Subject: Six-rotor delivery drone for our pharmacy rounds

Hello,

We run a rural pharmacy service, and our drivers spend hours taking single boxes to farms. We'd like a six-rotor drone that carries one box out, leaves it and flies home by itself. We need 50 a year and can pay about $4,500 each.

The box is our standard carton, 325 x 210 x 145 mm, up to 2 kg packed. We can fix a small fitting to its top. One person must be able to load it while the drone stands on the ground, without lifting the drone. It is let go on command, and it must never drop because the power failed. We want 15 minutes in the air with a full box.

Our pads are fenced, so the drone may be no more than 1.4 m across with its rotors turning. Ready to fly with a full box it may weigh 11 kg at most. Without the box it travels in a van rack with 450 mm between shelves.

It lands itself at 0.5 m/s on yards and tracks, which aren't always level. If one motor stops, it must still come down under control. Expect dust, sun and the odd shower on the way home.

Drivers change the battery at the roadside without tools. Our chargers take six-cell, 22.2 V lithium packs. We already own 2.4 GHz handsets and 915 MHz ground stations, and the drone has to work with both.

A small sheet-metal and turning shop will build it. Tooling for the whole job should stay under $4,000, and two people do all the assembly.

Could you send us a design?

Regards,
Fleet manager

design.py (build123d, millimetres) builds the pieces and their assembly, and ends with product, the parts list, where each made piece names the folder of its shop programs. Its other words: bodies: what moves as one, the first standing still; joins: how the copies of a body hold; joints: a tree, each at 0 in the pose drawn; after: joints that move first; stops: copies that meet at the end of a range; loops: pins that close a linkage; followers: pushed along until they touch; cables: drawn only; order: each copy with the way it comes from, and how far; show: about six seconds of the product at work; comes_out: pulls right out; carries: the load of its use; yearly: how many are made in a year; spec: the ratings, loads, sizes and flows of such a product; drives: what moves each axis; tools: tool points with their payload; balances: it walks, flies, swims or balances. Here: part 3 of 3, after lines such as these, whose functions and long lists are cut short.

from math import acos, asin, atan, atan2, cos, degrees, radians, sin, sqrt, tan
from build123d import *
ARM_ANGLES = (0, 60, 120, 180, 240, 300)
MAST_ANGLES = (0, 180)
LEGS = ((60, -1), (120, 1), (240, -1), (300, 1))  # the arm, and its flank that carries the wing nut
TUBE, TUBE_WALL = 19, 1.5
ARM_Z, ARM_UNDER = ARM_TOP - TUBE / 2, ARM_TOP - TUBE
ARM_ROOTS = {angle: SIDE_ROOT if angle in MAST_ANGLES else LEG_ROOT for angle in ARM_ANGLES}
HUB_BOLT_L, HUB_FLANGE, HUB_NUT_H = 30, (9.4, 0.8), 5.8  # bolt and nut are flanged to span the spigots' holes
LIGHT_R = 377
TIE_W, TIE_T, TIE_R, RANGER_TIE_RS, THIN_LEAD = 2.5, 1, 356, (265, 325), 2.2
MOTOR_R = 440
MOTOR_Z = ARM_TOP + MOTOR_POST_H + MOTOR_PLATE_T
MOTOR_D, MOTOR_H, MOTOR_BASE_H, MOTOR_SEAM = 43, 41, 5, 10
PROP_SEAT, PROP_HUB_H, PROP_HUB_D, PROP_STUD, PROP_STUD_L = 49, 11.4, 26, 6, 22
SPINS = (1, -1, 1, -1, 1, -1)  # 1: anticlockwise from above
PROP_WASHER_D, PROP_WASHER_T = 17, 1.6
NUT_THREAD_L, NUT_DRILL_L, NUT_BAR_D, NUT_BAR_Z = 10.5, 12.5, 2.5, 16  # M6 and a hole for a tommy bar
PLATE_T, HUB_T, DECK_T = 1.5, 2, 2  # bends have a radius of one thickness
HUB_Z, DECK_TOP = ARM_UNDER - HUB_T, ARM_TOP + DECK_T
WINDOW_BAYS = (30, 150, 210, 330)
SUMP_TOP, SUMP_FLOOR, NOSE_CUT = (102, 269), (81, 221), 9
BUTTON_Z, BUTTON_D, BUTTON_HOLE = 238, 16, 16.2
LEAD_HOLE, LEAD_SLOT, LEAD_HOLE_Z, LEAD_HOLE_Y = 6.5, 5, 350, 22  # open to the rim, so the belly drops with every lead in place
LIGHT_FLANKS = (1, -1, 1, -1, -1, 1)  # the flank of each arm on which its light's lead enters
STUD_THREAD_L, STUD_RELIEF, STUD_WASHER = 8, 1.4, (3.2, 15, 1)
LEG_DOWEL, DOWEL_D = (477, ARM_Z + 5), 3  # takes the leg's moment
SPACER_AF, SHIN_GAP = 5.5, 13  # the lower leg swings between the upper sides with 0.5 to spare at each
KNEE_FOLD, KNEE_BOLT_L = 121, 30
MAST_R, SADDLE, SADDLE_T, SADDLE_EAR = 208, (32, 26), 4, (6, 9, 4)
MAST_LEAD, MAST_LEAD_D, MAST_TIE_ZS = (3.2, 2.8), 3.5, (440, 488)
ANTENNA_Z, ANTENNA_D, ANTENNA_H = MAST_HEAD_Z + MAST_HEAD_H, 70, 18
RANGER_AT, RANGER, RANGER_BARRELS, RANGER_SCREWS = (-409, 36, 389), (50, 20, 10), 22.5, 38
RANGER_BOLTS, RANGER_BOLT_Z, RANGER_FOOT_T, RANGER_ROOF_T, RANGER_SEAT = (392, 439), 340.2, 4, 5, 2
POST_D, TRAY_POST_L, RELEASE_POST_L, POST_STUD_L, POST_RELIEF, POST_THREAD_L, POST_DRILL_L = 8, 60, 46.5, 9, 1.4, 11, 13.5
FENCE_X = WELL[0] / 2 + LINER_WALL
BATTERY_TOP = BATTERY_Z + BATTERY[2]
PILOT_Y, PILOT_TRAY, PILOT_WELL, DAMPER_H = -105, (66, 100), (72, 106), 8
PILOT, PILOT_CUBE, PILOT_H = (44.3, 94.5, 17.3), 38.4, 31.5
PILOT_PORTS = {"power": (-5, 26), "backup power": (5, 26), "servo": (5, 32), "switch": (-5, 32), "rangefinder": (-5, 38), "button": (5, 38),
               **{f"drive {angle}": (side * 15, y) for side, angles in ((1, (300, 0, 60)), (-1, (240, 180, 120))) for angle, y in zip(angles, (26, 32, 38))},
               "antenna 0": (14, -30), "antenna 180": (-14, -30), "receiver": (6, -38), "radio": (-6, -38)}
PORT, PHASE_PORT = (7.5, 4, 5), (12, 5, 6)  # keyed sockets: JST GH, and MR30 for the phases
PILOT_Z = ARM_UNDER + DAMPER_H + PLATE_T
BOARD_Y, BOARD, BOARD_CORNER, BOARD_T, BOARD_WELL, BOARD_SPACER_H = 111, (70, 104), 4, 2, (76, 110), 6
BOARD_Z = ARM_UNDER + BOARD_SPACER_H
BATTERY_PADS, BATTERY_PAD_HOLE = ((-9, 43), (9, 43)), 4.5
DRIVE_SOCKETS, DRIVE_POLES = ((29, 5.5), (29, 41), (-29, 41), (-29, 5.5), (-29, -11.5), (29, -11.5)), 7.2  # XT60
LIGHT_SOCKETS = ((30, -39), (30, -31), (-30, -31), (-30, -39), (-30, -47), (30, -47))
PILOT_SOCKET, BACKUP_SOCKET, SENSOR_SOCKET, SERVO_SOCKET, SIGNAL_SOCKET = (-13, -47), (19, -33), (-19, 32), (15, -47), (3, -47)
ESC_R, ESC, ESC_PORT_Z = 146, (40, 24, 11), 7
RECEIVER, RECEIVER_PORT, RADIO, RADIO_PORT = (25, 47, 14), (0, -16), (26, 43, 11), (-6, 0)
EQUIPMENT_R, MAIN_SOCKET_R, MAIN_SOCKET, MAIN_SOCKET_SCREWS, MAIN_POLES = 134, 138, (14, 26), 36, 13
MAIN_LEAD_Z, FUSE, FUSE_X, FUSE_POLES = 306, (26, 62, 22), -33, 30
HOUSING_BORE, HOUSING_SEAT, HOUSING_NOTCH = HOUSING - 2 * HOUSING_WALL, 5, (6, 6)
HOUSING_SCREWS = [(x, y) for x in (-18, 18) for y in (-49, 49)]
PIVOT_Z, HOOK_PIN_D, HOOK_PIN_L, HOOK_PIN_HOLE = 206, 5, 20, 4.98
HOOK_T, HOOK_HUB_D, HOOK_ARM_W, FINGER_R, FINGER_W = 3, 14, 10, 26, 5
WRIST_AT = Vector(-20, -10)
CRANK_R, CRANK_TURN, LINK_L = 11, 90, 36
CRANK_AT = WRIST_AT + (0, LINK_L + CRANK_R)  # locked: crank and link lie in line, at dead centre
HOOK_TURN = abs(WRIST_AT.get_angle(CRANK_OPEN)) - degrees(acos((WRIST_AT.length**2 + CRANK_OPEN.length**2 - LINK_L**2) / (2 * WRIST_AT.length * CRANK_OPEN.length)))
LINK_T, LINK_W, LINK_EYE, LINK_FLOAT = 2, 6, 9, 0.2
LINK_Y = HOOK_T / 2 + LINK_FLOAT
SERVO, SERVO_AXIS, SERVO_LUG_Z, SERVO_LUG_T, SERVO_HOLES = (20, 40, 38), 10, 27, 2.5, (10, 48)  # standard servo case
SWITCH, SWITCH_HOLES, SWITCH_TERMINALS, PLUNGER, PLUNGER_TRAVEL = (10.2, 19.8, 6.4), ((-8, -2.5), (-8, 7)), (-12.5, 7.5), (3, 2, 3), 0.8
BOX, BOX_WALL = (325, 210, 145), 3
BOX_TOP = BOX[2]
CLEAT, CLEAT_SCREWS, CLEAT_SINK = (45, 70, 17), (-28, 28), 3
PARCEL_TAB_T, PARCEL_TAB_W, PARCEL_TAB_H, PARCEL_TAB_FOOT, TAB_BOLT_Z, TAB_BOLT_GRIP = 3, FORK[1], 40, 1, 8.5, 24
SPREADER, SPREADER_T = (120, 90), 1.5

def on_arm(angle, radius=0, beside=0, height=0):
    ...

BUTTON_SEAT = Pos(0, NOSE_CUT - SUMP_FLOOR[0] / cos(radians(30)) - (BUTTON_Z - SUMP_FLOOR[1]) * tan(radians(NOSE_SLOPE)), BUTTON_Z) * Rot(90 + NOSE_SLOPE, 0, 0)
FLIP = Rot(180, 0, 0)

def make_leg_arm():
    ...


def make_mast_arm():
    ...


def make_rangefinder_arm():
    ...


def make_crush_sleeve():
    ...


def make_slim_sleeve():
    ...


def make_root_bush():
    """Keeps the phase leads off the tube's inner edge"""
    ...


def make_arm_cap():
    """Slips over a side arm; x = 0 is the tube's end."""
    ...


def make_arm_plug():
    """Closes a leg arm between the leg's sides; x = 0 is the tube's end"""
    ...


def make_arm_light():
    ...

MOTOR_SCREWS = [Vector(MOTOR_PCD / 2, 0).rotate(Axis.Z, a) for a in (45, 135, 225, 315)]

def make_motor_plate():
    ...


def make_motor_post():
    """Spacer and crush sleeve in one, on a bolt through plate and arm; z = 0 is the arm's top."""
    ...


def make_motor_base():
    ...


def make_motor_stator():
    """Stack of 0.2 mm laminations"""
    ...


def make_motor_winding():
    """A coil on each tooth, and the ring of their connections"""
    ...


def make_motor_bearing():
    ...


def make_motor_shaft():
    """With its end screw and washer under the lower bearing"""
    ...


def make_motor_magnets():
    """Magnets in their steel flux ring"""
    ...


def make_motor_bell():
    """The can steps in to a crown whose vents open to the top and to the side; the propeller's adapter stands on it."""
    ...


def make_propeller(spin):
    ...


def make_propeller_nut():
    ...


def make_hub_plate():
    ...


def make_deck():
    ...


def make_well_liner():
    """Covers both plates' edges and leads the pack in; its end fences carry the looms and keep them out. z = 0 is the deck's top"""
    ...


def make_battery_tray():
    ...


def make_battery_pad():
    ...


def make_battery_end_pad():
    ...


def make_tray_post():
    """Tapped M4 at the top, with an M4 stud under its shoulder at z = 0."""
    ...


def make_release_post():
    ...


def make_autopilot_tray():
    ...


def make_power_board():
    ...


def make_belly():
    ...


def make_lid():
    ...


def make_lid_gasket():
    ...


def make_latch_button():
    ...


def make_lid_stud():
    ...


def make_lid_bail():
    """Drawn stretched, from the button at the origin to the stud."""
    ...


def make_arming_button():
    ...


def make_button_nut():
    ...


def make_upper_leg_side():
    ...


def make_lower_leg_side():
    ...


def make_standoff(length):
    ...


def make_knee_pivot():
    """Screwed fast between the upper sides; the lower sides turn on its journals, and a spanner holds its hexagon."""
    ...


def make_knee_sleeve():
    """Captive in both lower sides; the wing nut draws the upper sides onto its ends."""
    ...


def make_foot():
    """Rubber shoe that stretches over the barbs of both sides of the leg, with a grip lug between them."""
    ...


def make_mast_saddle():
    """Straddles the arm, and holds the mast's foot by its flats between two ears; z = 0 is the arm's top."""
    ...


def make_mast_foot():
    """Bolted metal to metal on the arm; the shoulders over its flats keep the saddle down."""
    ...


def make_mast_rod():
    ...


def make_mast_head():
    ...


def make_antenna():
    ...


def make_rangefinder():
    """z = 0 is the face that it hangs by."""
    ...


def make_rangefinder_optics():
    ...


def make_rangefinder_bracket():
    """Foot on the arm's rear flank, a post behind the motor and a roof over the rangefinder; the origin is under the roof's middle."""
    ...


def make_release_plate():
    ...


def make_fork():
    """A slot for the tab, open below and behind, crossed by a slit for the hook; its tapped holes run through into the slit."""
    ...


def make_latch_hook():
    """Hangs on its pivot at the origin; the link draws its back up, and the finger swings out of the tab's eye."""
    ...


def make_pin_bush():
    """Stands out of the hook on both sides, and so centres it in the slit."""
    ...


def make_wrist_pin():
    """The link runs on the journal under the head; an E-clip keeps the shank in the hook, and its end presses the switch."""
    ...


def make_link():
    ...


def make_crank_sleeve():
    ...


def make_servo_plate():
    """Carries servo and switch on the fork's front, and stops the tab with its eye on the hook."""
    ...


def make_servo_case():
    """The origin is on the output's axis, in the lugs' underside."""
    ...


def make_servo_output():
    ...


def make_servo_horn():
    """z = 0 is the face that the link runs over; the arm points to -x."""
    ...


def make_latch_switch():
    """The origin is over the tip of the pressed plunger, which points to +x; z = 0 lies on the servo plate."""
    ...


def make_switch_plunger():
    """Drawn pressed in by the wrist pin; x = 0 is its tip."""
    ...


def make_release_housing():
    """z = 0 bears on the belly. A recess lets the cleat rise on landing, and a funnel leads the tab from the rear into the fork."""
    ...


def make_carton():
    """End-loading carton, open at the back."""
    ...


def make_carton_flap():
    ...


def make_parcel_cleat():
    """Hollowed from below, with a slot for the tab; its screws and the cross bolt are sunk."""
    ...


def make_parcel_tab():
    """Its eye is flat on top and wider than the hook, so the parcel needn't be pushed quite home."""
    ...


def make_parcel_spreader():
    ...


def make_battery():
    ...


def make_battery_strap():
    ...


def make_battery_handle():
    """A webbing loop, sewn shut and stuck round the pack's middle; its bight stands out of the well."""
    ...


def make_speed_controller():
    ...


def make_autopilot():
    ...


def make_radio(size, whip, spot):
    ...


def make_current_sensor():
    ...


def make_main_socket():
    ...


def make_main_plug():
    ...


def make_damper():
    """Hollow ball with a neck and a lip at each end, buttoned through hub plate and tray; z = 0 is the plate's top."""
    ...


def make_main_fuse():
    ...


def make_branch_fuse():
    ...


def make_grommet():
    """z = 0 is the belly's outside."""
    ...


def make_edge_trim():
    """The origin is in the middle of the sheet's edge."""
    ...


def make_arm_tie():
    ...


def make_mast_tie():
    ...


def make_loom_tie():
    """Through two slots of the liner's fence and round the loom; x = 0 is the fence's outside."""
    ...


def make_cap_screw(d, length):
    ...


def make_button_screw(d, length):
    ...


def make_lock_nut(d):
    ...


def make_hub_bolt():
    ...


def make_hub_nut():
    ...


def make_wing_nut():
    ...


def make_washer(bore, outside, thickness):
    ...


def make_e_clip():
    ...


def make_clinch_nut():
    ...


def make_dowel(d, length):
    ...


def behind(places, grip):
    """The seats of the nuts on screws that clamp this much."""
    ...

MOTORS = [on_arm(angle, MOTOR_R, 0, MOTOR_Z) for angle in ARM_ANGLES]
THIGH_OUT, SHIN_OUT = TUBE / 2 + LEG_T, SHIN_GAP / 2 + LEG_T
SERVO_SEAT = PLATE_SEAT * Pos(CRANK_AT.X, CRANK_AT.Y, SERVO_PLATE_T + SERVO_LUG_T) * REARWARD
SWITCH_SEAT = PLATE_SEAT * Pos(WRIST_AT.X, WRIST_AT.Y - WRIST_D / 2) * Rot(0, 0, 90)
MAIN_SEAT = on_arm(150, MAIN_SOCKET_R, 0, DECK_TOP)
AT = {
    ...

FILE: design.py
    "Switch screw": behind([SWITCH_SEAT * Pos(spot) for spot in SWITCH_HOLES], SWITCH[2] + 0.3),
    "Release housing": [Pos(0, 0, SUMP_FLOOR[1])],
    "Housing screw": [Pos(x, y, SUMP_FLOOR[1] - HOUSING_SEAT) * FLIP for x, y in HOUSING_SCREWS],
    "Carton": [Pos(0, 0, BOX_TOP)],
    "Carton flap": [Pos(0, (BOX[1] - BOX_WALL) / 2, BOX_TOP - BOX_WALL)],
    "Parcel cleat": [Pos(0, 0, BOX_TOP)],
    "Parcel tab": [Location(Plane.YZ.offset(-PARCEL_TAB_T / 2)) * Pos(0, BOX_TOP)],
    "Parcel spreader": [Pos(0, 0, BOX_TOP - BOX_WALL - SPREADER_T)],
    "Cleat screw": [Pos(0, y, BOX_TOP + CLEAT[2] - CLEAT_SINK) for y in CLEAT_SCREWS],
    "Tab bolt": [Pos(TAB_BOLT_GRIP / 2, 0, BOX_TOP + TAB_BOLT_Z) * Rot(0, 90, 0)],
}
AT |= {
    "Hub nut": behind(AT["Hub bolt"], DECK_TOP - HUB_Z),
    "Motor plate nut": behind(AT["Motor plate screw"], MOTOR_Z - ARM_UNDER),
    "Leg nut": behind(AT["Leg bolt"], 2 * THIGH_OUT),
    "Bracket nut": behind(AT["Bracket bolt"], TUBE + RANGER_FOOT_T),
    "Socket nut": behind(AT["Socket screw"], 2.5 + DECK_T),
    "Tab nut": behind(AT["Tab bolt"], TAB_BOLT_GRIP),
    "Cleat nut": behind(AT["Cleat screw"], CLEAT[2] - CLEAT_SINK + BOX_WALL + SPREADER_T),
}


def placed(name, piece):
    return [place * piece for place in AT[name]]


if __name__ == "__main__":
    assembly = Compound(children=[
        *placed("Hub plate", make_hub_plate()),  # Hub plate
        *placed("Clinch nut", make_clinch_nut()),  # Clinch nut
        *placed("Deck", make_deck()),  # Deck
        *placed("Mast arm", make_mast_arm()),  # Mast arm
        *placed("Rangefinder arm", make_rangefinder_arm()),  # Rangefinder arm
        *placed("Leg arm", make_leg_arm()),  # Leg arm
        *placed("Root bush", make_root_bush()),  # Root bush
        *placed("Crush sleeve", make_crush_sleeve()),  # Crush sleeve
        *placed("Slim sleeve", make_slim_sleeve()),  # Slim sleeve
        *placed("Hub bolt", make_hub_bolt()),  # Hub bolt
        *placed("Hub nut", make_hub_nut()),  # Hub nut
        *placed("Well liner", make_well_liner()),  # Well liner
        *placed("Arm cap", make_arm_cap()),  # Arm cap
        *placed("Arm plug", make_arm_plug()),  # Arm plug
        *placed("White light", make_arm_light()),  # White light
        *placed("Blue light", make_arm_light()),  # Blue light
        *placed("Motor post", make_motor_post()),  # Motor post
        *placed("Motor plate", make_motor_plate()),  # Motor plate
        *placed("Motor plate screw", make_button_screw(3, 35)),  # Motor plate screw
        *placed("Motor plate nut", make_lock_nut(3)),  # Motor plate nut
        *placed("Motor screw", make_cap_screw(3, 8)),  # Motor screw
        *placed("Motor base", make_motor_base()),  # Motor base
        *placed("Motor stator", make_motor_stator()),  # Motor stator
        *placed("Motor winding", make_motor_winding()),  # Motor winding
        *placed("Motor bearing", make_motor_bearing()),  # Motor bearing
        *placed("Motor shaft", make_motor_shaft()),  # Motor shaft
        *placed("Motor bell", make_motor_bell()),  # Motor bell
        *placed("Left-hand motor bell", make_motor_bell()),  # Left-hand motor bell
        *placed("Motor magnets", make_motor_magnets()),  # Motor magnets
        *placed("Anticlockwise propeller", make_propeller(1)),  # Anticlockwise propeller
        *placed("Clockwise propeller", make_propeller(-1)),  # Clockwise propeller
        *placed("Propeller washer", make_washer(PROP_STUD + 0.2, PROP_WASHER_D, PROP_WASHER_T)),  # Propeller washer
        *placed("Propeller nut", make_propeller_nut()),  # Propeller nut
        *placed("Left-hand propeller nut", make_propeller_nut()),  # Left-hand propeller nut
        *placed("Upper leg side", make_upper_leg_side()),  # Upper leg side
        *placed("Lower leg side", make_lower_leg_side()),  # Lower leg side
        *placed("Leg dowel", make_dowel(DOWEL_D, 2 * THIGH_OUT)),  # Leg dowel
        *placed("Leg bolt", make_button_screw(3, 30)),  # Leg bolt
        *placed("Leg nut", make_lock_nut(3)),  # Leg nut
        *placed("Long spacer", make_standoff(TUBE)),  # Long spacer
        *placed("Short spacer", make_standoff(SHIN_GAP)),  # Short spacer
        *placed("Upper leg screw", make_cap_screw(3, 10)),  # Upper leg screw
        *placed("Lower leg screw", make_cap_screw(3, 8)),  # Lower leg screw
        *placed("Knee pivot", make_knee_pivot()),  # Knee pivot
        *placed("Knee screw", make_cap_screw(3, 8)),  # Knee screw
        *placed("Knee sleeve", make_knee_sleeve()),  # Knee sleeve
        *placed("Knee bolt", make_button_screw(4, KNEE_BOLT_L)),  # Knee bolt
        *placed("Knee washer", make_washer(4.3, 9, 0.5)),  # Knee washer
        *placed("Wing nut", make_wing_nut()),  # Wing nut
        *placed("Foot", make_foot()),  # Foot
        *placed("Mast saddle", make_mast_saddle()),  # Mast saddle
        *placed("Mast foot", make_mast_foot()),  # Mast foot
        *placed("Mast bolt", make_button_screw(3, 25)),  # Mast bolt
        *placed("Mast rod", make_mast_rod()),  # Mast rod

        *placed("Mast head", make_mast_head()),  # Mast head
        *placed("Antenna", make_antenna()),  # Antenna
        *placed("Rangefinder bracket", make_rangefinder_bracket()),  # Rangefinder bracket
        *placed("Rangefinder", make_rangefinder()),  # Rangefinder
        *placed("Rangefinder optics", make_rangefinder_optics()),  # Rangefinder optics
        *placed("Rangefinder screw", make_button_screw(3, 8)),  # Rangefinder screw
        *placed("Bracket bolt", make_button_screw(3, 30)),  # Bracket bolt
        *placed("Bracket nut", make_lock_nut(3)),  # Bracket nut
        *placed("Tray post", make_tray_post()),  # Tray post
        *placed("Release post", make_release_post()),  # Release post
        *placed("Tray post screw", make_button_screw(4, 10)),  # Tray post screw
        *placed("Release post screw", make_button_screw(4, 12)),  # Release post screw
        *placed("Battery tray", make_battery_tray()),  # Battery tray
        *placed("Battery pad", make_battery_pad()),  # Battery pad
        *placed("Battery end pad", make_battery_end_pad()),  # Battery end pad
        *placed("Battery", make_battery()),  # Battery
        *placed("Battery strap", make_battery_strap()),  # Battery strap
        *placed("Battery handle", make_battery_handle()),  # Battery handle
        *placed("Main fuse", make_main_fuse()),  # Main fuse
        *placed("Main socket", make_main_socket()),  # Main socket
        *placed("Main plug", make_main_plug()),  # Main plug
        *placed("Socket screw", make_button_screw(3, 10)),  # Socket screw
        *placed("Socket nut", make_lock_nut(3)),  # Socket nut
        *placed("Current sensor", make_current_sensor()),  # Current sensor
        *placed("Damper", make_damper()),  # Damper
        *placed("Board spacer", make_washer(3.2, 6, BOARD_SPACER_H)),  # Board spacer
        *placed("Autopilot tray", make_autopilot_tray()),  # Autopilot tray
        *placed("Autopilot", make_autopilot()),  # Autopilot
        *placed("Power board", make_power_board()),  # Power board
        *placed("Branch fuse", make_branch_fuse()),  # Branch fuse
        *placed("Board screw", make_button_screw(3, 12)),  # Board screw
        *placed("Edge trim", make_edge_trim()),  # Edge trim
        *placed("Arm tie", make_arm_tie()),  # Arm tie
        *placed("Mast tie", make_mast_tie()),  # Mast tie
        *placed("Loom tie", make_loom_tie()),  # Loom tie
        *placed("Speed controller", make_speed_controller()),  # Speed controller
        *placed("Receiver", make_radio(RECEIVER, 2, RECEIVER_PORT)),  # Receiver
        *placed("Telemetry radio", make_radio(RADIO, 8, RADIO_PORT)),  # Telemetry radio
        *placed("Belly", make_belly()),  # Belly
        *placed("Belly screw", make_button_screw(3, 6)),  # Belly screw
        *placed("Grommet", make_grommet()),  # Grommet
        *placed("Arming button", make_arming_button()),  # Arming button
        *placed("Button nut", make_button_nut()),  # Button nut
        *placed("Lid gasket", make_lid_gasket()),  # Lid gasket
        *placed("Lid", make_lid()),  # Lid
        *placed("Lid stud", make_lid_stud()),  # Lid stud
        *placed("Stud washer", make_washer(*STUD_WASHER)),  # Stud washer
        *placed("Stud nut", make_lock_nut(3)),  # Stud nut
        *placed("Lid bail", make_lid_bail()),  # Lid bail
        *placed("Latch button", make_latch_button()),  # Latch button
        *placed("Latch screw", make_button_screw(3, 12)),  # Latch screw
        *placed("Release plate", make_release_plate()),  # Release plate
        *placed("Fork", make_fork()),  # Fork
        *placed("Fork screw", make_cap_screw(4, 10)),  # Fork screw
        *placed("Pin bush", make_pin_bush()),  # Pin bush
        *placed("Latch hook", make_latch_hook()),  # Latch hook
        *placed("Hook pin", make_dowel(HOOK_PIN_D, HOOK_PIN_L)),  # Hook pin
        *placed("Wrist pin", make_wrist_pin()),  # Wrist pin
        *placed("Wrist clip", make_e_clip()),  # Wrist clip
        *placed("Servo plate", make_servo_plate()),  # Servo plate
        *placed("Servo plate screw", make_button_screw(3, 10)),  # Servo plate screw
        *placed("Servo case", make_servo_case()),  # Servo case
        *placed("Servo output", make_servo_output()),  # Servo output
        *placed("Servo screw", make_button_screw(3, 6)),  # Servo screw
        *placed("Servo horn", make_servo_horn()),  # Servo horn
        *placed("Horn screw", make_button_screw(3, 6)),  # Horn screw
        *placed("Crank sleeve", make_crank_sleeve()),  # Crank sleeve
        *placed("Crank washer", make_washer(3.2, 7, 0.5)),  # Crank washer
        *placed("Crank screw", make_button_screw(3, 8)),  # Crank screw
        *placed("Link", make_link()),  # Link
        *placed("Latch switch", make_latch_switch()),  # Latch switch
        *placed("Switch plunger", make_switch_plunger()),  # Switch plunger
        *placed("Switch washer", make_washer(2.2, 5, 0.3)),  # Switch washer
        *placed("Switch screw", make_cap_screw(2, 10)),  # Switch screw
        *placed("Release housing", make_release_housing()),  # Release housing
        *placed("Housing screw", make_cap_screw(3, 12)),  # Housing screw
        *placed("Carton", make_carton()),  # Carton
        *placed("Carton flap", make_carton_flap()),  # Carton flap
        *placed("Parcel cleat", make_parcel_cleat()),  # Parcel cleat
        *placed("Parcel tab", make_parcel_tab()),  # Parcel tab
        *placed("Parcel spreader", make_parcel_spreader()),  # Parcel spreader
        *placed("Cleat screw", make_button_screw(4, 25)),  # Cleat screw
        *placed("Cleat nut", make_lock_nut(4)),  # Cleat nut
        *placed("Tab bolt", make_button_screw(4, 30)),  # Tab bolt
        *placed("Tab nut", make_lock_nut(4)),  # Tab nut
    ])


# ---- Harness

def lead(d, finish, *corners):
    """A cable along these corners, bent to a little over three diameters at each."""
    corners = [Vector(corner) for corner in corners]
    ways = [(b - a).normalized() for a, b in zip(corners, corners[1:])]
    through = [(corners[0], ways[0])]
    for corner, before, after in zip(corners[1:], ways, ways[1:]):
        reach = 3.1 * d * tan(radians(before.get_angle(after)) / 2)
        through += [(corner - before * reach, before), (corner + after * reach, after)]
    through.append((corners[-1], ways[-1]))
    return {"d": d, "finish": finish, "through": [["frame", [round(v, 2) for v in point], [round(v, 4) for v in way]] for point, way in through]}


def by_arm(angle, *spots):
    return [on_arm(angle, *spot).position for spot in spots]


def hop(start, height, end, *via):
    """Corners of a lead that rises from one socket, crosses the deck at this height and drops to another."""
    start, end = Vector(start), Vector(end)
    return [start, *[(x, y, height) for x, y in ((start.X, start.Y), *via, (end.X, end.Y))], end]


def on_board(spot, beside=0):
    return spot[0], spot[1] + BOARD_Y + beside, BOARD_Z + BOARD_T


def on_pilot(port):
    x, y = PILOT_PORTS[port]
    return x, y + PILOT_Y, PILOT_Z + PILOT[2] - PORT[2]


def on_radio(name, size, spot):
    return (AT[name][0] * Pos(*spot, size[2] - PORT[2])).position


def side_of(angle):
    return 1 if cos(radians(angle)) > 0 else -1


def mirrored(angle, *spots):
    return [(side_of(angle) * x, y) for x, y in spots]


def loom(side, lane):
    """Corners of a lead's way forward along one of the liner's fences, lane off its outside."""
    return [(side * (FENCE_X + lane), y) for y in (50, -50)]


ESC_TOP, ESC_IN, PHASE_Z = DECK_TOP + ESC[2], ESC_R - ESC[0] / 2 + PHASE_PORT[2], DECK_TOP + ESC_PORT_Z
POWER_Z, SIGNAL_Z, LIGHT_Z = 379.2, 375.8, 372.3  # the three tiers of a loom
DRIVE_LEAD_Z = 383  # a full bend over a mated XT60 and its solder cups


def phase_leads(angle):
    """The motor's three leads are fed bare from the arm's end, beside and between its smooth sleeves, and get their plug at the root."""
    root, swerve = ARM_ROOTS[angle], [(r, y, ARM_Z + z) for r, y, z in ((400, 5.2, -1.5), (445, 6.6, -1), (458, 6.6, -1), (476, 5.2, -1.5))]
    lanes = ((3.5, 4.9, 1.1, 4.5, 488.5, []), (0, 5.2, -1.5, 5.8, 492.3, swerve), (-3.5, -5.1, 0, 4.5, 490, []))
    return [lead(2.6, "black silicone", *by_arm(angle, (ESC_IN, pole, PHASE_Z), (root - drop, pole, PHASE_Z), (root - drop, lane, ARM_Z + rise), *between, (end, lane, ARM_Z + rise),
                                                (end, pole, MOTOR_Z + 7), (MOTOR_R + MOTOR_D / 2 - 0.5, pole * 0.9, MOTOR_Z + 3.5))) for pole, lane, rise, drop, end, between in lanes]


def controller_leads(k, angle):
    """Plus and minus from the power board, and the signal from the autopilot; none crosses the battery's well."""
    forward, rearward, side = angle > 180, 0 < angle < 180, side_of(angle)
    leads = []
    for pole, lane, finish in ((1, 5.3, "red silicone"), (-1, 1.8, "black silicone")):
        pad = by_arm(angle, (ESC_R + 15, 6 * pole * side, ESC_TOP))[0]
        start, over, *onward = hop(on_board(DRIVE_SOCKETS[k], pole * DRIVE_POLES / 2), POWER_Z if forward else DRIVE_LEAD_Z, pad, *(loom(side, lane) if forward else []))
        leads.append(lead(3.4, finish, start, (*over[:2], DRIVE_LEAD_Z), *onward))
    via = mirrored(angle, (45, -84)) if forward else [*loom(side, 6), *mirrored(angle, (60, -62))] if rearward else mirrored(angle, (112, -54), (60, -72))
    return [*leads, lead(1.8, "white plastic", *hop(by_arm(angle, (ESC_R + 11, 0, ESC_TOP))[0], SIGNAL_Z, on_pilot(f"drive {angle}"), *via))]


def into_hub(angle, flank, height, lift=0, aside=0):
    """Corners through a grommet in the belly's band, between the plates and up through the deck."""
    beside, z = flank * LEAD_HOLE_Y + aside, LEAD_HOLE_Z + lift
    return by_arm(angle, (165, beside, z), *[(150 + 3 * lift, flank * (56 + 5 * abs(lift)) + aside, level) for level in (z, height)])


def light_leads(k, angle):
    """A light's two wires hang in a slack pair under its arm."""
    flank, leads = LIGHT_FLANKS[k], []
    for pole in (-1, 1):
        aside, beside, (x, y, z) = 0.6 * pole, flank * LEAD_HOLE_Y + 0.6 * pole, on_board(LIGHT_SOCKETS[k])
        sag = by_arm(angle, (LIGHT_R - 10, aside, ARM_UNDER - 1.1), (345, aside, ARM_UNDER - 1.1), (295, flank * 8 + aside, 324 + 1.5 * pole), (235, beside, 330 + pole), (205, beside, LEAD_HOLE_Z + 1.1))
        via = [*(loom(side_of(angle), 3 + aside)[::-1] if angle > 180 else []), *mirrored(angle, (70, 88 + aside) if angle in (60, 120) else (80, 60 + aside))]
        leads.append(lead(1.2, "black plastic", *sag, *into_hub(angle, flank, LIGHT_Z, 1.1, aside), *[(*spot, LIGHT_Z) for spot in (*via, (x + pole, y))], (x + pole, y, z)))
    return leads


def antenna_lead(angle):
    flank, height = -side_of(angle), 374
    down = by_arm(angle, *[(MAST_R + out, flank * beside, z) for out, beside, z in
                           ((1, 21, ANTENNA_Z + 1), (1, 21, 522), (*MAST_LEAD, 500), (*MAST_LEAD, 425), (10, LEAD_HOLE_Y, 380), (10, LEAD_HOLE_Y, LEAD_HOLE_Z))])
    port = on_pilot(f"antenna {angle}")
    return lead(MAST_LEAD_D, "black rubber", *down, *into_hub(angle, flank, height), *[(x, y, height) for x, y in (*mirrored(angle, (125, -96), (66, -118)), port[:2])], port)


def out_of_sump(bay, beside, socket):
    """Corners from the sump through a window of both plates to a socket, clear of the battery's way out."""
    low, high = by_arm(bay, (168, beside, 292), (168, beside, 377))
    return [(60, (78 - beside) * (1 if bay < 180 else -1), low.Z), low, high, (95, (84 - beside) * (1 if bay < 180 else -1), high.Z), (*socket[:2], high.Z), socket]


def main_leads():
    """Pack to fuse to plug and back to the pack; socket to the board, into which both leads are soldered."""
    (plus_in, minus_in), (plus_out, minus_out) = [[(MAIN_SEAT * Pos(0, side * MAIN_POLES / 2, z)).position for side in (-1, 1)] for z in (13.5, -16)]
    plus_end, minus_end = [Vector(x, y + BOARD_Y, BOARD_Z) for x, y in BATTERY_PADS]
    (plus, minus), (fuse_in, fuse_out) = [[(x, side * FUSE_POLES / 2, z) for side in (-1, 1)] for x, z in ((-86, BATTERY_TOP), (FUSE_X, BATTERY_TOP + FUSE[2]))]
    red = [hop(plus, 381, fuse_in), hop(fuse_out, 390, plus_in), hop(plus_out, MAIN_LEAD_Z, plus_end)]
    black = [hop(minus, 390, minus_in), hop(minus_out, MAIN_LEAD_Z, minus_end, (-40, 88), (minus_end.X, 112))]
    return [*[lead(6, "red silicone", *corners) for corners in red], *[lead(6, "black silicone", *corners) for corners in black]]


def harness():
    sensor, ranger = AT["Current sensor"][0] * Pos(0, -12, 8), Vector(RANGER_AT)
    riser, button = by_arm(150, (166, -6, 0))[0], [(BUTTON_SEAT * Pos(0, 0, z)).position for z in (-24, -38)]
    switch = (SWITCH_SEAT * Pos(SWITCH_TERMINALS[0], sum(y for _, y in SWITCH_HOLES) / 2 + SWITCH_TERMINALS[1] + 0.3, -SWITCH[2] / 2)).position
    servo = (SERVO_SEAT * Pos(0, SERVO_AXIS + SERVO[1] / 2, 4 - SERVO_LUG_Z)).position
    ranger_port = on_pilot("rangefinder")
    return [
        *main_leads(),
        *[cable for k, angle in enumerate(ARM_ANGLES) for cable in (*controller_leads(k, angle), *phase_leads(angle), *light_leads(k, angle))],
        *[antenna_lead(angle) for angle in MAST_ANGLES],
        lead(3, "grey plastic", *hop(on_board(PILOT_SOCKET), SIGNAL_Z, on_pilot("power"), *loom(-1, 1.6), (-50, -58))),
        lead(2.4, "grey plastic", *hop(on_board(BACKUP_SOCKET), SIGNAL_Z, on_pilot("backup power"), *loom(1, 1.3), (50, -54))),
        lead(1.8, "white plastic", *hop(on_board(SIGNAL_SOCKET), SIGNAL_Z, on_pilot("servo"), *loom(1, 3.6), (50, -58))),
        lead(2, "grey plastic", sensor.position, (sensor * Pos(0, -14, 0)).position, *hop((riser.X, riser.Y, sensor.position.Z), 376, on_board(SENSOR_SOCKET))),
        lead(2, "grey plastic", *hop(on_radio("Receiver", RECEIVER, RECEIVER_PORT), 379, on_pilot("receiver"), (60, -100), (34, -144))),
        lead(2, "grey plastic", *hop(on_radio("Telemetry radio", RADIO, RADIO_PORT), 379, on_pilot("radio"), (-60, -100), (-34, -144))),
        lead(THIN_LEAD, "black plastic", ranger + (16, 10, -5), ranger + (16, 19, -5), (ranger.X + 16, ranger.Y + 19, ARM_Z),
             *[(x, (TUBE + THIN_LEAD) / 2, ARM_Z) for x in (-345, -250)], (-228, LEAD_HOLE_Y, LEAD_HOLE_Z - 0.8), *into_hub(180, -1, 373, -0.8),
             *[(*spot, 373) for spot in (*loom(-1, 6), (-60, -54), ranger_port[:2])], ranger_port),
        lead(2.4, "brown plastic", servo, servo + (16, 0, 0), (24, 30, 252), (20, 72, 262), *out_of_sump(30, 0, on_board(SERVO_SOCKET))),
        lead(1.8, "black plastic", switch, switch - (6.5, 0, 0), (switch.X - 6.5, switch.Y, 262), (20, -50, 262), (28, -68, 264), *out_of_sump(330, 3, on_pilot("switch"))),
        lead(2.2, "black plastic", *button, (18, -60, 262), (24, -76, 270), *out_of_sump(330, -3, on_pilot("button"))),
    ]


# ---- Pieces

ALLOY, HARD_ALLOY, SHEET = "aluminium 6061-T6", "aluminium 7075-T6", "aluminium 5052-H32"
BLACK_ALLOY, RED_ALLOY, BLACK_NYLON = "#17171a anodised aluminium", "#c8283c anodised aluminium", "#18181b plastic"
MOTOR = "brushless outrunner motor 3520, 400 rpm/V, 22.2 V 600 W, N42SH"
SERVO_UNIT, SWITCH_UNIT = "metal-geared standard servo 5 V 2 A, 1.5 N m, 250:1", "subminiature microswitch 5 V 0.1 A"
RANGER_UNIT, BUTTON_UNIT = "laser rangefinder sensor 40 m, 5 V 0.7 W", "ring-lit push button switch 16 mm, 5 V 0.1 W"


def made(name, material, finish):
    return {name: {"folder": name.lower().replace(" ", "_").replace("-", "_"), "material": material, "finish": finish}}


def bought(name, what, material, finish, grams, **more):
    return {name: {"bought": what, "material": material, "finish": finish, "grams": grams, **more}}


def standard(size, *names, finish="stainless steel"):
    return {name: {"bought": size, "finish": finish} for name in names}


def thread(male, d, start, end, pitch=None):
    return {"male": male, "d": d, "pitch": pitch or {2: 0.4, 3: 0.5, 4: 0.7, 6: 1}[d], "from": list(start), "to": list(end)}


STUD_THREAD = thread(True, PROP_STUD, (0, 0, PROP_SEAT + PROP_STUD_L), (0, 0, PROP_SEAT + 9))
NUT_THREAD = thread(False, PROP_STUD, (0, 0, 0), (0, 0, NUT_THREAD_L))
PIECES = {
    **made("Hub plate", SHEET, BLACK_ALLOY), **made("Deck", HARD_ALLOY, BLACK_ALLOY),
    **made("Mast arm", ALLOY, BLACK_ALLOY), **made("Rangefinder arm", ALLOY, BLACK_ALLOY), **made("Leg arm", ALLOY, BLACK_ALLOY),
    **made("Root bush", "PA12", BLACK_NYLON), **made("Arm cap", "PA12", BLACK_NYLON), **made("Arm plug", "PA12", BLACK_NYLON),
    **made("Crush sleeve", HARD_ALLOY, "aluminium"), **made("Slim sleeve", ALLOY, "aluminium"), **made("Motor post", ALLOY, "aluminium"),
    **made("Motor plate", ALLOY, "#4a4c55 anodised aluminium"), **made("Well liner", "PA12", BLACK_NYLON),
    **made("Upper leg side", ALLOY, "aluminium"), **made("Lower leg side", ALLOY, "aluminium"),
    **made("Knee pivot", "stainless steel 303", "stainless steel"), **made("Knee sleeve", ALLOY, "aluminium"),
    **made("Foot", "rubber EPDM", "black rubber"),
    **made("Mast saddle", "PA12", BLACK_NYLON), **made("Mast foot", ALLOY, RED_ALLOY), **made("Mast head", ALLOY, RED_ALLOY),
    **made("Rangefinder bracket", "PA12", BLACK_NYLON),
    **made("Tray post", ALLOY, "aluminium"), **made("Release post", ALLOY, "aluminium"),
    **made("Battery tray", SHEET, "aluminium"), **made("Battery pad", "rubber EPDM", "black rubber"), **made("Battery end pad", "rubber EPDM", "black rubber"),
    **made("Autopilot tray", SHEET, "aluminium"), **made("Power board", "FR4", "green"),
    **made("Belly", "ASA", "#101012 plastic"), **made("Lid", "ASA", "#eef4fa plastic"), **made("Lid gasket", "foam", "black foam"),
    **made("Lid stud", "stainless steel 303", "stainless steel"), **made("Latch button", "stainless steel 303", "stainless steel"),
    **made("Release plate", ALLOY, "aluminium"), **made("Fork", ALLOY, "aluminium"), **made("Servo plate", ALLOY, "aluminium"), **made("Link", ALLOY, "aluminium"),
    **made("Pin bush", "phosphor bronze", "bronze"), **made("Crank sleeve", "brass C360", "brass"),
    **made("Latch hook", "stainless steel 304", "stainless steel"), **made("Wrist pin", "stainless steel 303", "stainless steel"),
    **made("Release housing", "PA12", BLACK_NYLON),
    **made("Parcel cleat", "PA12", BLACK_NYLON), **made("Parcel tab", ALLOY, "aluminium"), **made("Parcel spreader", SHEET, "aluminium"),

    **bought("Motor base", MOTOR, "aluminium", BLACK_ALLOY, 20, threads=[thread(False, 3, (s.X, s.Y, 0), (s.X, s.Y, MOTOR_BASE_H)) for s in MOTOR_SCREWS]),
    **bought("Motor stator", MOTOR, "steel", "dark grey steel", 52), **bought("Motor winding", MOTOR, "copper", "copper", 27),
    **bought("Motor bearing", MOTOR, "steel", "steel", 2.3), **bought("Motor shaft", MOTOR, "steel", "steel", 6.5),
    **bought("Motor magnets", MOTOR, "steel", "nickel", 50),
    **bought("Motor bell", MOTOR, "aluminium", BLACK_ALLOY, 22, threads=[STUD_THREAD]),
    **bought("Left-hand motor bell", MOTOR, "aluminium", BLACK_ALLOY, 22, threads=[{**STUD_THREAD, "left": True}]),
    **bought("Anticlockwise propeller", "carbon propeller 15 x 6, anticlockwise", "carbon composite", "#2b241c plastic", 30),
    **bought("Clockwise propeller", "carbon propeller 15 x 6, clockwise", "carbon composite", "#2b241c plastic", 30),
    **bought("Propeller washer", "clamp washer of an M6 propeller adapter", "aluminium", BLACK_ALLOY, 0.8),
    **bought("Propeller nut", "spinner nut M6", "aluminium", BLACK_ALLOY, 4.5, threads=[NUT_THREAD]),
    **bought("Left-hand propeller nut", "spinner nut M6, left-hand", "aluminium", BLACK_ALLOY, 4.5, threads=[{**NUT_THREAD, "left": True}]),
    **bought("Long spacer", "hexagon standoff M3 x 19, 5.5 across flats", "aluminium", "aluminium", 1, threads=[thread(False, 3, (0, 0, 0), (0, 0, TUBE))]),
    **bought("Short spacer", "hexagon standoff M3 x 13, 5.5 across flats", "aluminium", "aluminium", 0.7, threads=[thread(False, 3, (0, 0, 0), (0, 0, SHIN_GAP))]),
    **bought("White light", "white LED navigation light 5 V 0.5 W", "PC", "#ffffff plastic", 3),
    **bought("Blue light", "blue LED navigation light 5 V 0.5 W", "PC", "#3c46ff plastic", 3),
    **bought("Mast rod", "pultruded carbon rod 5 x 150", "carbon composite", "#1c1c28 plastic", 4.5),
    **bought("Antenna", "satellite receiver and compass, 5 V 0.3 W", "ASA", "#23252e plastic", 40),
    **bought("Rangefinder", RANGER_UNIT, "ABS", "#c9d2e6 plastic", 14, threads=[thread(False, 3, (s * RANGER_SCREWS / 2, 0, 0), (s * RANGER_SCREWS / 2, 0, -7)) for s in (-1, 1)]),
    **bought("Rangefinder optics", RANGER_UNIT, "ABS", BLACK_NYLON, 8),
    **bought("Battery", "lithium polymer battery 6S 22.2 V 16 Ah 15C with protection board and thermistor", "lithium polymer", "#30486e plastic", 1830),
    **bought("Battery strap", "hook-and-loop strap 20 x 350", "fabric", "black fabric", 6),
    **bought("Battery handle", "sewn webbing loop 20 x 340", "fabric", "red fabric", 6),
    **bought("Main fuse", "MIDI fuse 200 A 32 V in a covered 200 A holder", "PA6", BLACK_NYLON, 32),
    **bought("Branch fuse", "mini blade fuse 30 A 32 V in a 30 A board holder", "PA6", BLACK_NYLON, 3),
    **bought("Main socket", "QS8 socket in a panel flange, 8 mm contacts, 110 A, 180 A peak", "PA6", BLACK_NYLON, 22),
    **bought("Main plug", "QS8-S anti-spark plug, 8 mm contacts, 110 A, 180 A peak", "PA6", BLACK_NYLON, 18),
    **bought("Current sensor", "Hall current sensor 200 A, 5 V", "PBT", "#2850a0 plastic", 18),
    **bought("Damper", "hollow damping ball 11 x 8 for 6 mm holes, 30 Shore A", "silicone", "#5aa0dc rubber", 0.5),
    **bought("Board spacer", "nylon spacer 3.2 x 6 x 6", "PA6", "white plastic", 0.15),
    **bought("Grommet", "slit rubber grommet 4 x 6.5 x 2", "rubber", "black rubber", 0.2), **bought("Edge trim", "clip-on edge trim for 2 mm sheet", "rubber", "black rubber", 1.6),
    **bought("Arm tie", "cable tie 2.5 x 100", "PA6", BLACK_NYLON, 0.25, flexible=True), **bought("Mast tie", "cable tie 2.5 x 100", "PA6", BLACK_NYLON, 0.15, flexible=True),
    **bought("Loom tie", "cable tie 2.5 x 100", "PA6", BLACK_NYLON, 0.15, flexible=True),
    **bought("Hub bolt", "flanged button screw M4 x 30", "stainless steel", "stainless steel", 3.4, threads=[thread(True, 4, (0, 0, 0), (0, 0, -HUB_BOLT_L))]),
    **bought("Hub nut", "flanged lock nut M4 with nylon insert", "stainless steel", "stainless steel", 1.4, threads=[thread(False, 4, (0, 0, 0), (0, 0, HUB_NUT_H))]),
    **bought("Stud washer", "mudguard washer 3.2 x 15 x 1", "stainless steel", "stainless steel", 1.3),
    **bought("Autopilot", "autopilot with three inertial units, barometer and 14 outputs, two supply inputs, 5 V 2.5 A", "ABS", "#e0701e plastic", 73),
    **bought("Speed controller", "brushless speed controller 6S 40 A with heat sink and settable phase current limit", "aluminium", "#b4202a anodised aluminium", 24),
    **bought("Receiver", "control receiver 2.4 GHz, 5 V 0.5 W", "ABS", BLACK_NYLON, 16),
    **bought("Telemetry radio", "telemetry radio 915 MHz, 5 V 0.5 W", "ABS", "#3c3c42 plastic", 20),
    **bought("Arming button", BUTTON_UNIT, "stainless steel", "#e8f0ff plastic", 12, threads=[thread(True, BUTTON_D, (0, 0, 0), (0, 0, -16), 1)]),
    **bought("Button nut", "panel nut M16 x 1", "brass", "nickel", 3, threads=[thread(False, BUTTON_D, (0, 0, 0), (0, 0, 3), 1)]),
    **bought("Lid bail", "elastic ring 16 x 2, 70 Shore A", "rubber EPDM", "#3c3c46 rubber", 0.2),
    **bought("Servo case", SERVO_UNIT, "PA6", BLACK_NYLON, 56),
    **bought("Servo output", SERVO_UNIT, "steel", "brass", 3, threads=[thread(False, 3, (0, 0, 4.5), (0, 0, -2.5))]),
    **bought("Servo horn", "aluminium horn, 25-tooth spline", "aluminium", RED_ALLOY, 2, threads=[thread(False, 3, (-CRANK_R, 0, 0), (-CRANK_R, 0, -4))]),
    **bought("Latch switch", SWITCH_UNIT, "PBT", BLACK_NYLON, 2), **bought("Switch plunger", SWITCH_UNIT, "PBT", "red plastic", 0.1),
    **bought("Carton", "corrugated carton 325 x 210 x 145", "card", "#0e1c30 paint", 130, prop=True),
    **bought("Carton flap", "corrugated end flap", "card", "#0e1c30 paint", 22, prop=True),

    **standard("CLINCH M3", "Clinch nut"), **standard("ISO2338 3x24", "Leg dowel"), **standard("DIN315 M4", "Wing nut"), **standard("ISO2338 5x20", "Hook pin"),
    **standard("ISO7089 M3", "Crank washer"), **standard("ISO7089 M2", "Switch washer"),
    **standard("DIN137 M4", "Knee washer"), **standard("DIN6799 3.2", "Wrist clip"),
    **standard("ISO10511 M4", "Cleat nut", "Tab nut"),
    **standard("ISO10511 M3", "Leg nut", "Bracket nut", "Socket nut", "Motor plate nut", "Stud nut"),
    **standard("ISO7380 M4x30", "Knee bolt", "Tab bolt"), **standard("ISO7380 M4x25", "Cleat screw"),
    **standard("ISO7380 M4x10", "Tray post screw"), **standard("ISO7380 M4x12", "Release post screw"),
    **standard("ISO7380 M3x35", "Motor plate screw"), **standard("ISO7380 M3x30", "Leg bolt", "Bracket bolt"), **standard("ISO7380 M3x25", "Mast bolt"),
    **standard("ISO7380 M3x12", "Latch screw", "Board screw"), **standard("ISO7380 M3x10", "Socket screw", "Servo plate screw"),
    **standard("ISO7380 M3x8", "Rangefinder screw", "Crank screw"),
    **standard("ISO7380 M3x6", "Servo screw", "Horn screw"), **standard("ISO7380 M3x6", "Belly screw", finish="blackened steel"),
    **standard("ISO4762 M3x8", "Motor screw", "Lower leg screw", "Knee screw", finish="blackened steel"),
    **standard("ISO4762 M3x10", "Upper leg screw", finish="blackened steel"),
    **standard("ISO4762 M3x12", "Housing screw", finish="blackened steel"), **standard("ISO4762 M4x10", "Fork screw"), **standard("ISO4762 M2x10", "Switch screw"),
}
PIECES["Lid stud"]["threads"] = [thread(True, 3, (0, 0, -STUD_RELIEF), (0, 0, -STUD_THREAD_L))]
PIECES["Tray post"]["threads"] = [thread(True, 4, (0, 0, -POST_RELIEF), (0, 0, -POST_STUD_L)), thread(False, 4, (0, 0, TRAY_POST_L), (0, 0, TRAY_POST_L - POST_THREAD_L))]
PIECES["Release post"]["threads"] = [thread(False, 4, (0, 0, 0), (0, 0, POST_THREAD_L)), thread(False, 4, (0, 0, RELEASE_POST_L), (0, 0, RELEASE_POST_L - POST_THREAD_L))]


# ---- Order of assembly

def copies(name, k=0, of=1):
    """The copies of a piece, or the k-th share of them."""
    share = len(AT[name]) // of
    return [f"{name}-{n + 1}" for n in range(k * share, (k + 1) * share)]


def put(names, way, travel, **more):
    return [{"put": names, "from": [round(v, 6) for v in Vector(way)], "travel": travel, **more}]


def fit(name, travel, k=0, of=1, way=(0, 0, 1)):
    """Each copy comes along its own z, or another of its own directions; copies that come the same way share a step."""
    steps = {}
    for copy in copies(name, k, of):
        place = AT[name][int(copy.rpartition("-")[2]) - 1]
        steps.setdefault(tuple(round(v, 6) + 0 for v in (place * Pos(way)).position - place.position), []).append(copy)
    return [step for along, names in steps.items() for step in put(names, along, travel)]


def group(name, steps, way, travel, **more):
    return [{"group": name, "steps": steps}, *put([f"@{name}"], way, travel, **more)]


ABOVE, BELOW, OUTWARD, AHEAD, BEHIND = (0, 0, 1), (0, 0, -1), (1, 0, 0), (0, -1, 0), (0, 1, 0)
PARCEL_OUT = 300
STATOR_PARTS, ROTOR_PARTS = ("Motor base", "Motor stator", "Motor winding"), ("Motor shaft", "Motor magnets")
SHIN = ("Lower leg side", "Short spacer", "Lower leg screw", "Knee sleeve", "Foot")
PARCEL = ("Carton", "Carton flap", "Parcel cleat", "Parcel tab", "Parcel spreader", "Cleat screw", "Cleat nut", "Tab bolt", "Tab nut")
ARMS = ["Mast arm-1", "Leg arm-1", "Leg arm-2", "Rangefinder arm-1", "Leg arm-3", "Leg arm-4"]
PROPELLERS, BELLS, NUTS = [[f"{names[spin < 0]}-{k // 2 + 1}" for k, spin in enumerate(SPINS)] for names in
                           (("Anticlockwise propeller", "Clockwise propeller"), ("Motor bell", "Left-hand motor bell"), ("Propeller nut", "Left-hand propeller nut"))]
ROTOR_NAMES = ("rotor M2", "rotor M6", "rotor M4", "rotor M1", "rotor M5", "rotor M3")


def motor_steps(k):
    unit = [*[f"{name}-{k + 1}" for name in STATOR_PARTS + ROTOR_PARTS], *copies("Motor bearing", k, 6), BELLS[k]]
    return group(f"motor {k + 1}", [{"put": copies("Motor plate", k, 6)}, *put(unit, ABOVE, 20), *fit("Motor screw", 15, k, 6)], ABOVE, 30)


def leg_steps(k):
    """The dowel goes in once the upper leg is bolted on, and is pressed until it is flush with the leg's side."""
    beside = Vector(0, 1).rotate(Axis.Z, LEGS[k][0])
    near, far = copies("Lower leg side", k, 4)
    between = [copy for name in ("Short spacer", "Knee pivot", "Knee sleeve") for copy in copies(name, k, 4)]
    shin = [{"put": [near]}, *put(between, beside, 20), *put([far], beside, 20), *fit("Lower leg screw", 15, k, 4), *put(copies("Foot", k, 4), BELOW, 25)]
    near, far = copies("Upper leg side", k, 4)
    return [*put([near], -beside, 15), *put(copies("Long spacer", k, 4), beside, 25), *put([far], beside, 15), *fit("Upper leg screw", 15, k, 4),
            *fit("Leg bolt", 35, k, 4), *fit("Leg nut", 12, k, 4), *fit("Leg dowel", 30, k, 4), *group(f"lower leg {k + 1}", shin, BELOW, 30),
            *fit("Knee screw", 15, k, 4), *fit("Knee bolt", 35, k, 4), *fit("Knee washer", 10, k, 4), *fit("Wing nut", 12, k, 4)]


def order():
    """The hub is built on a jig that carries the arms' outer ends, while the sleeves' spigots locate their roots."""
    sensing = [{"put": ["Servo plate-1"]}, *put(["Latch switch-1", "Switch plunger-1"], BEHIND, 12), *fit("Switch washer", 8), *fit("Switch screw", 14)]
    release = [{"put": ["Fork-1"]}, *group("hook", [{"put": ["Latch hook-1"]}, *fit("Pin bush", 10)], BELOW, 45), *fit("Hook pin", 25),
               *group("servo plate", sensing, AHEAD, 20), *fit("Servo plate screw", 12), *fit("Release plate", 40), *fit("Fork screw", 15),
               *put(["Servo case-1", "Servo output-1"], AHEAD, 20), *fit("Servo screw", 35), *fit("Servo horn", 12), *fit("Horn screw", 12), *put(["Link-1"], ABOVE, 70),
               *fit("Crank sleeve", 8), *fit("Crank washer", 8), *fit("Crank screw", 12), *fit("Wrist pin", 20), *put(["Wrist clip-1"], BELOW, 30)]
    parcel = [{"put": ["Carton-1"]}, *fit("Parcel cleat", 10), *put(["Parcel spreader-1"], BEHIND, 170), *fit("Cleat screw", 35), *fit("Cleat nut", 15),
              *put(["Parcel tab-1"], ABOVE, 25), *fit("Tab bolt", 45), *fit("Tab nut", 20), *put(["Carton flap-1"], BEHIND, 10)]
    pack = [{"put": ["Battery-1"]}, *fit("Battery handle", 120, way=OUTWARD), *fit("Main fuse", 10)]
    trims = [{"put": [trim], "path": [list(Vector(6, 0).rotate(Axis.Z, bay)), [0, 0, 10]]} for trim, bay in zip(copies("Edge trim"), WINDOW_BAYS)]
    return [
        {"put": ["Hub plate-1"]}, *fit("Clinch nut", 8), *fit("Damper", 15), *fit("Tray post", 15, way=BELOW), *fit("Tray post screw", 15),
        *put(ARMS, ABOVE, 30), *fit("Crush sleeve", 25), *fit("Root bush", 8), *fit("Deck", 30),
        *fit("Hub bolt", 40), *fit("Hub nut", 15), *trims, *fit("Well liner", 35),
        *fit("Slim sleeve", 25), *fit("Motor post", 25), *[step for k in range(6) for step in motor_steps(k)], *fit("Motor plate screw", 40), *fit("Motor plate nut", 12),
        *fit("Arm cap", 15, way=OUTWARD), *fit("Arm plug", 15, way=OUTWARD), *[step for k in range(4) for step in leg_steps(k)],
        *fit("Autopilot tray", 25), *fit("Autopilot", 25), *fit("Board spacer", 25), *group("board", [{"put": ["Power board-1"]}, *fit("Branch fuse", 15)], ABOVE, 25), *fit("Board screw", 25),
        *fit("Speed controller", 15), *fit("Receiver", 15), *fit("Telemetry radio", 15), *fit("Main socket", 25), *fit("Socket screw", 15), *fit("Socket nut", 25),
        *fit("Current sensor", 15), *fit("White light", 10), *fit("Blue light", 10),
        *fit("Mast saddle", 25), *fit("Mast foot", 15), *fit("Mast bolt", 35), *fit("Mast rod", 25), *fit("Mast head", 15), *fit("Antenna", 10),
        *group("rangefinder", [{"put": ["Rangefinder bracket-1"]}, *put(["Rangefinder-1", "Rangefinder optics-1"], BEHIND, 30), *fit("Rangefinder screw", 12)], BEHIND, 30),
        *fit("Bracket bolt", 35), *fit("Bracket nut", 50), {"put": copies("Arm tie") + copies("Mast tie") + copies("Loom tie"), "in_place": "tied"},
        *group("tray", [{"put": ["Battery tray-1"]}, *fit("Battery pad", 20), *fit("Battery end pad", 10)], BELOW, 30), *fit("Release post", 15, way=BELOW),
        *group("pack", pack, ABOVE, 120), {"put": copies("Battery strap"), "in_place": "threaded"},
        *group("release", release, BELOW, 40), *fit("Release post screw", 18),
        *group("belly", [{"put": ["Belly-1"]}, *fit("Arming button", 30), *fit("Button nut", 30), *fit("Grommet", 12, way=(-1, 0, 0))], BELOW, 200), *fit("Belly screw", 12),
        *fit("Latch button", 12), *fit("Latch screw", 15), *fit("Release housing", 85, way=BELOW), *fit("Housing screw", 25), *fit("Main plug", 20), *fit("Lid gasket", 40),
        *group("lid", [{"put": ["Lid-1"]}, *fit("Lid stud", 12), *fit("Stud washer", 10), *fit("Stud nut", 12)], ABOVE, 50), *fit("Lid bail", 12),
        *put(PROPELLERS, ABOVE, 30), *fit("Propeller washer", 15), *put(NUTS, ABOVE, 15),
        *group("parcel", parcel, BEHIND, PARCEL_OUT),  # it slides in on the ground while the servo holds the hook open
    ]


def pairs(first, second, how):
    return [[a, b, how] for a, b in zip(first, second)]


def knee_joints(k):
    """With its wing nut off and its bolt drawn, a lower leg folds inward until its foot lies under the arm."""
    n, bolt, pivot = k + 1, AT["Knee bolt"][k], AT["Knee pivot"][k]
    along, turns, drawn = (bolt * Pos(0, 0, 1)).position - bolt.position, 9 * 360, KNEE_BOLT_L + 2
    return [{"name": f"knee bolt {n}", "type": "slide", "on": "frame", "moves": f"knee bolt {n}", "at": list(bolt.position), "axis": list(along), "range": [0, drawn],
             "comes_out": True, "after": {f"wing nut {n}": turns}},
            {"name": f"wing nut {n}", "type": "screw", "on": f"knee bolt {n}", "moves": f"wing nut {n}", "at": list(AT["Wing nut"][k].position), "axis": list(-along), "pitch": 0.7,
             "range": [0, turns], "comes_out": True, "holds_by": [f"Wing nut-{n}", f"Knee washer-{n}"]},
            {"name": f"knee {n}", "type": "hinge", "on": "frame", "moves": f"lower leg {n}", "at": list((pivot * Pos(0, 0, TUBE / 2)).position),
             "axis": list(Vector(0, 1).rotate(Axis.Z, LEGS[k][0])), "range": [0, KNEE_FOLD], "after": {f"wing nut {n}": turns, f"knee bolt {n}": drawn}, "lifted": True,
             "holds_by": [f"Knee bolt-{n}", f"Knee sleeve-{n}"]}]


def in_link(spot):
    return [spot.X, LINK_Y + LINK_T / 2, PIVOT_Z + spot.Y]


def spun(turns):
    return {name: 360 * turns for name in ROTOR_NAMES}


product = {
    "name": "Parcel delivery hexacopter",
    "yearly": 50,
    "pieces": PIECES,

    "bodies": {
        "frame": [],
        **{rotor: [PROPELLERS[k], BELLS[k], NUTS[k], *[f"{name}-{k + 1}" for name in (*ROTOR_PARTS, "Propeller washer")]] for k, rotor in enumerate(ROTOR_NAMES)},
        **{f"lower leg {k + 1}": [copy for name in SHIN for copy in copies(name, k, 4)] for k in range(4)},
        **{f"{name.lower()} {k + 1}": copies(name, k, 4) for name in ("Knee bolt", "Wing nut") for k in range(4)},
        "crank": ["Servo output-1", "Servo horn-1", "Horn screw-1", "Crank sleeve-1", "Crank washer-1", "Crank screw-1"],
        "link": ["Link-1"],
        "hook": ["Latch hook-1", "Pin bush-1", "Wrist pin-1", "Wrist clip-1"],
        "plunger": ["Switch plunger-1"],
        "parcel": [copy for name in PARCEL for copy in copies(name)],
    },
    # Every screw in tapped metal is set with thread locker, and every bolt has a lock nut or a spring washer
    "joins": [
        *[[nut, "Hub plate-1", "press"] for nut in copies("Clinch nut")], *pairs(copies("Leg dowel"), copies("Leg arm"), "press"), ["Hook pin-1", "Fork-1", "press"],
        *pairs([foot for foot in copies("Foot") for _ in (0, 1)], copies("Lower leg side"), "snap"),
        *pairs(copies("Root bush"), ARMS, "glue"), *pairs(copies("Arm cap"), ARMS[::3], "glue"), *pairs(copies("Arm plug"), copies("Leg arm"), "glue"),
        *pairs(copies("Mast head") + copies("Mast foot"), copies("Mast rod") * 2, "glue"), ["Pin bush-1", "Latch hook-1", "glue"], ["Carton flap-1", "Carton-1", "glue"],
        ["Lid gasket-1", "Deck-1", "glue"], ["Well liner-1", "Deck-1", "glue"], ["Battery handle-1", "Battery-1", "glue"],
        *[[pad, "Battery tray-1", "glue"] for pad in copies("Battery pad") + copies("Battery end pad")],
        *[[damper, plate, "snap"] for damper in copies("Damper") for plate in ("Hub plate-1", "Autopilot tray-1")],
        *pairs(copies("White light"), ARMS[::3], "glue"), *pairs(copies("Blue light"), copies("Leg arm"), "glue"), *pairs(copies("Antenna"), copies("Mast head"), "glue"),
        *pairs([*copies("Speed controller"), "Receiver-1", "Telemetry radio-1"], ["Deck-1"] * 8, "glue"),
        ["Autopilot-1", "Autopilot tray-1", "glue"], ["Current sensor-1", "Hub plate-1", "glue"], ["Main fuse-1", "Battery-1", "glue"],
        *[[fuse, "Power board-1", "glue"] for fuse in copies("Branch fuse")],  # soldered by their holders' pins
        *pairs(copies("Battery strap"), ["Battery-1"] * 2, "tie"), *pairs(copies("Battery strap"), ["Battery tray-1"] * 2, "tie"),
        *pairs(copies("Arm tie"), [*ARMS, ARMS[3], ARMS[3]], "tie"), *pairs(copies("Mast tie"), [rod for rod in copies("Mast rod") for _ in MAST_TIE_ZS], "tie"),
        *[[tie, "Well liner-1", "tie"] for tie in copies("Loom tie")],
        *[[grommet, "Belly-1", "snap"] for grommet in copies("Grommet")], *[[trim, "Deck-1", "clamp"] for trim in copies("Edge trim")],
        ["Main plug-1", "Main socket-1", "press"],  # pulled by hand after each flight
        # Each elastic bail is snapped over its button, where it stays, and stretched over its stud by hand
        *pairs(copies("Lid bail") * 2, copies("Lid stud") + copies("Latch button"), "snap"),
    ],
    "joints": [
        *[{"name": rotor, "type": "hinge", "on": "frame", "moves": rotor, "at": list((motor * Pos(0, 0, MOTOR_H / 2)).position), "axis": [0, 0, spin]}
          for rotor, motor, spin in zip(ROTOR_NAMES, MOTORS, SPINS)],
        {"name": "release", "type": "hinge", "on": "frame", "moves": "crank", "at": in_link(CRANK_AT), "axis": BEHIND, "range": [0, CRANK_TURN]},
        {"name": "crank pin", "type": "hinge", "on": "crank", "moves": "link", "at": in_link(CRANK_AT - (0, CRANK_R)), "axis": BEHIND},
        {"name": "hook", "type": "hinge", "on": "frame", "moves": "hook", "at": [0, 0, PIVOT_Z], "axis": BEHIND, "range": [0, HOOK_TURN]},
        {"name": "switch", "type": "slide", "on": "frame", "moves": "plunger", "at": list(AT["Switch plunger"][0].position), "axis": ABOVE, "range": [0, PLUNGER_TRAVEL]},
        {"name": "parcel", "type": "slide", "on": "frame", "moves": "parcel", "at": [0, 0, PIVOT_Z - FINGER_R], "axis": BEHIND, "range": [0, PARCEL_OUT],
         "comes_out": True, "after": {"release": CRANK_TURN}},
        *[joint for k in range(4) for joint in knee_joints(k)],
    ],
    "stops": [{"joint": f"knee {n}", "at": KNEE_FOLD, "between": [f"Foot-{n}", f"Leg arm-{n}"]} for n in range(1, 5)],
    "followers": [{"joint": "switch", "between": ["Switch plunger-1", "Wrist pin-1"], "toward": 1}],
    "loops": [{"between": ["link", "hook"], "at": in_link(WRIST_AT), "axis": BEHIND}],
    "drives": [
        *[{"joint": rotor, "by": [f"Motor base-{k + 1}", BELLS[k]], "rated": 0.35, "peak": 0.6, "speed": 45000, "brake": False} for k, rotor in enumerate(ROTOR_NAMES)],
        {"joint": "release", "by": ["Servo case-1", "Servo output-1"], "rated": 0.5, "peak": 1.5, "speed": 300, "brake": False},
    ],
    "tools": [{"on": "Fork-1", "at": [0, 0, PIVOT_Z - FINGER_R], "payload_kg": 2}],
    "balances": True,
    "carries": [{"on": ["Parcel tab-1"], "newtons": 60},  # three times the parcel's weight
                {"on": ["Hub plate-1", "Deck-1"], "newtons": 340}],  # a level touchdown at 0.5 m/s, loaded
    # Rails
    #   22.2 V: battery (16 Ah, 240 A) - 200 A fuse - QS8 plug (110 A, 180 A peak), the isolator - Hall sensor (200 A) - power board; 8 AWG
    #     63 to 70 A in hover, 150 A at full throttle, as the controllers hold each motor to 25 A; the fuse carries both, and opens on a short circuit
    #     each speed controller: 30 A fuse on the power board; 14 AWG
    #     the pack's board guards charging; in flight only the fuses cut the supply, and the autopilot turns home on low voltage
    #   5 V, 5 A, converter U1: autopilot, and through it both antennas, receiver, telemetry radio, rangefinder and button; current sensor; 3 A at most
    #   5 V, 5 A, converter U2: servo (2 A stalled) and six lights (0.1 A each), so that a stall can't reset the autopilot; and its second input, should U1 fail
    # Drives and inputs
    #   servo: socket on the power board, signal from output 9; latch switch: autopilot input; both leads rise through the plates' windows
    #   arming button: the autopilot's safety input, which cuts all six drive outputs; no brakes, encoders or fans
    "cables": harness(),
    "order": order(),
    "show": [
        {"light": True, "seconds": 0.5},
        {"move": spun(6), "seconds": 2.5, "steady": True},
        {"move": {**spun(7), "release": CRANK_TURN}, "seconds": 1},
        {"move": {"parcel": PARCEL_OUT}, "seconds": 1},
        {"move": spun(11), "seconds": 1.5, "steady": True},
    ],
    "spec": {
        "grams": 6640,
        "size": [None, None, 548],
        "volts": 22.2, "watts": 1100, "run_hours": 0.25,
        "work": [{"drive": "release", "by": "motor", "out": "hook", "travel": 30, "newtons": 520, "rated": 500}],  # 2 kg dragging on the finger with a friction of 1
        "loads": [*[{"on": f"Motor plate-{k + 1}", "newtons": 38, "way": ABOVE, "at": list(MOTORS[k].position)} for k in (0, 1)],  # 2.5 g, loaded
                  {"on": "Foot-1", "newtons": 85, "way": ABOVE, "at": list(AT["Foot"][0].position)}],  # each foot's share of that touchdown
    },
}
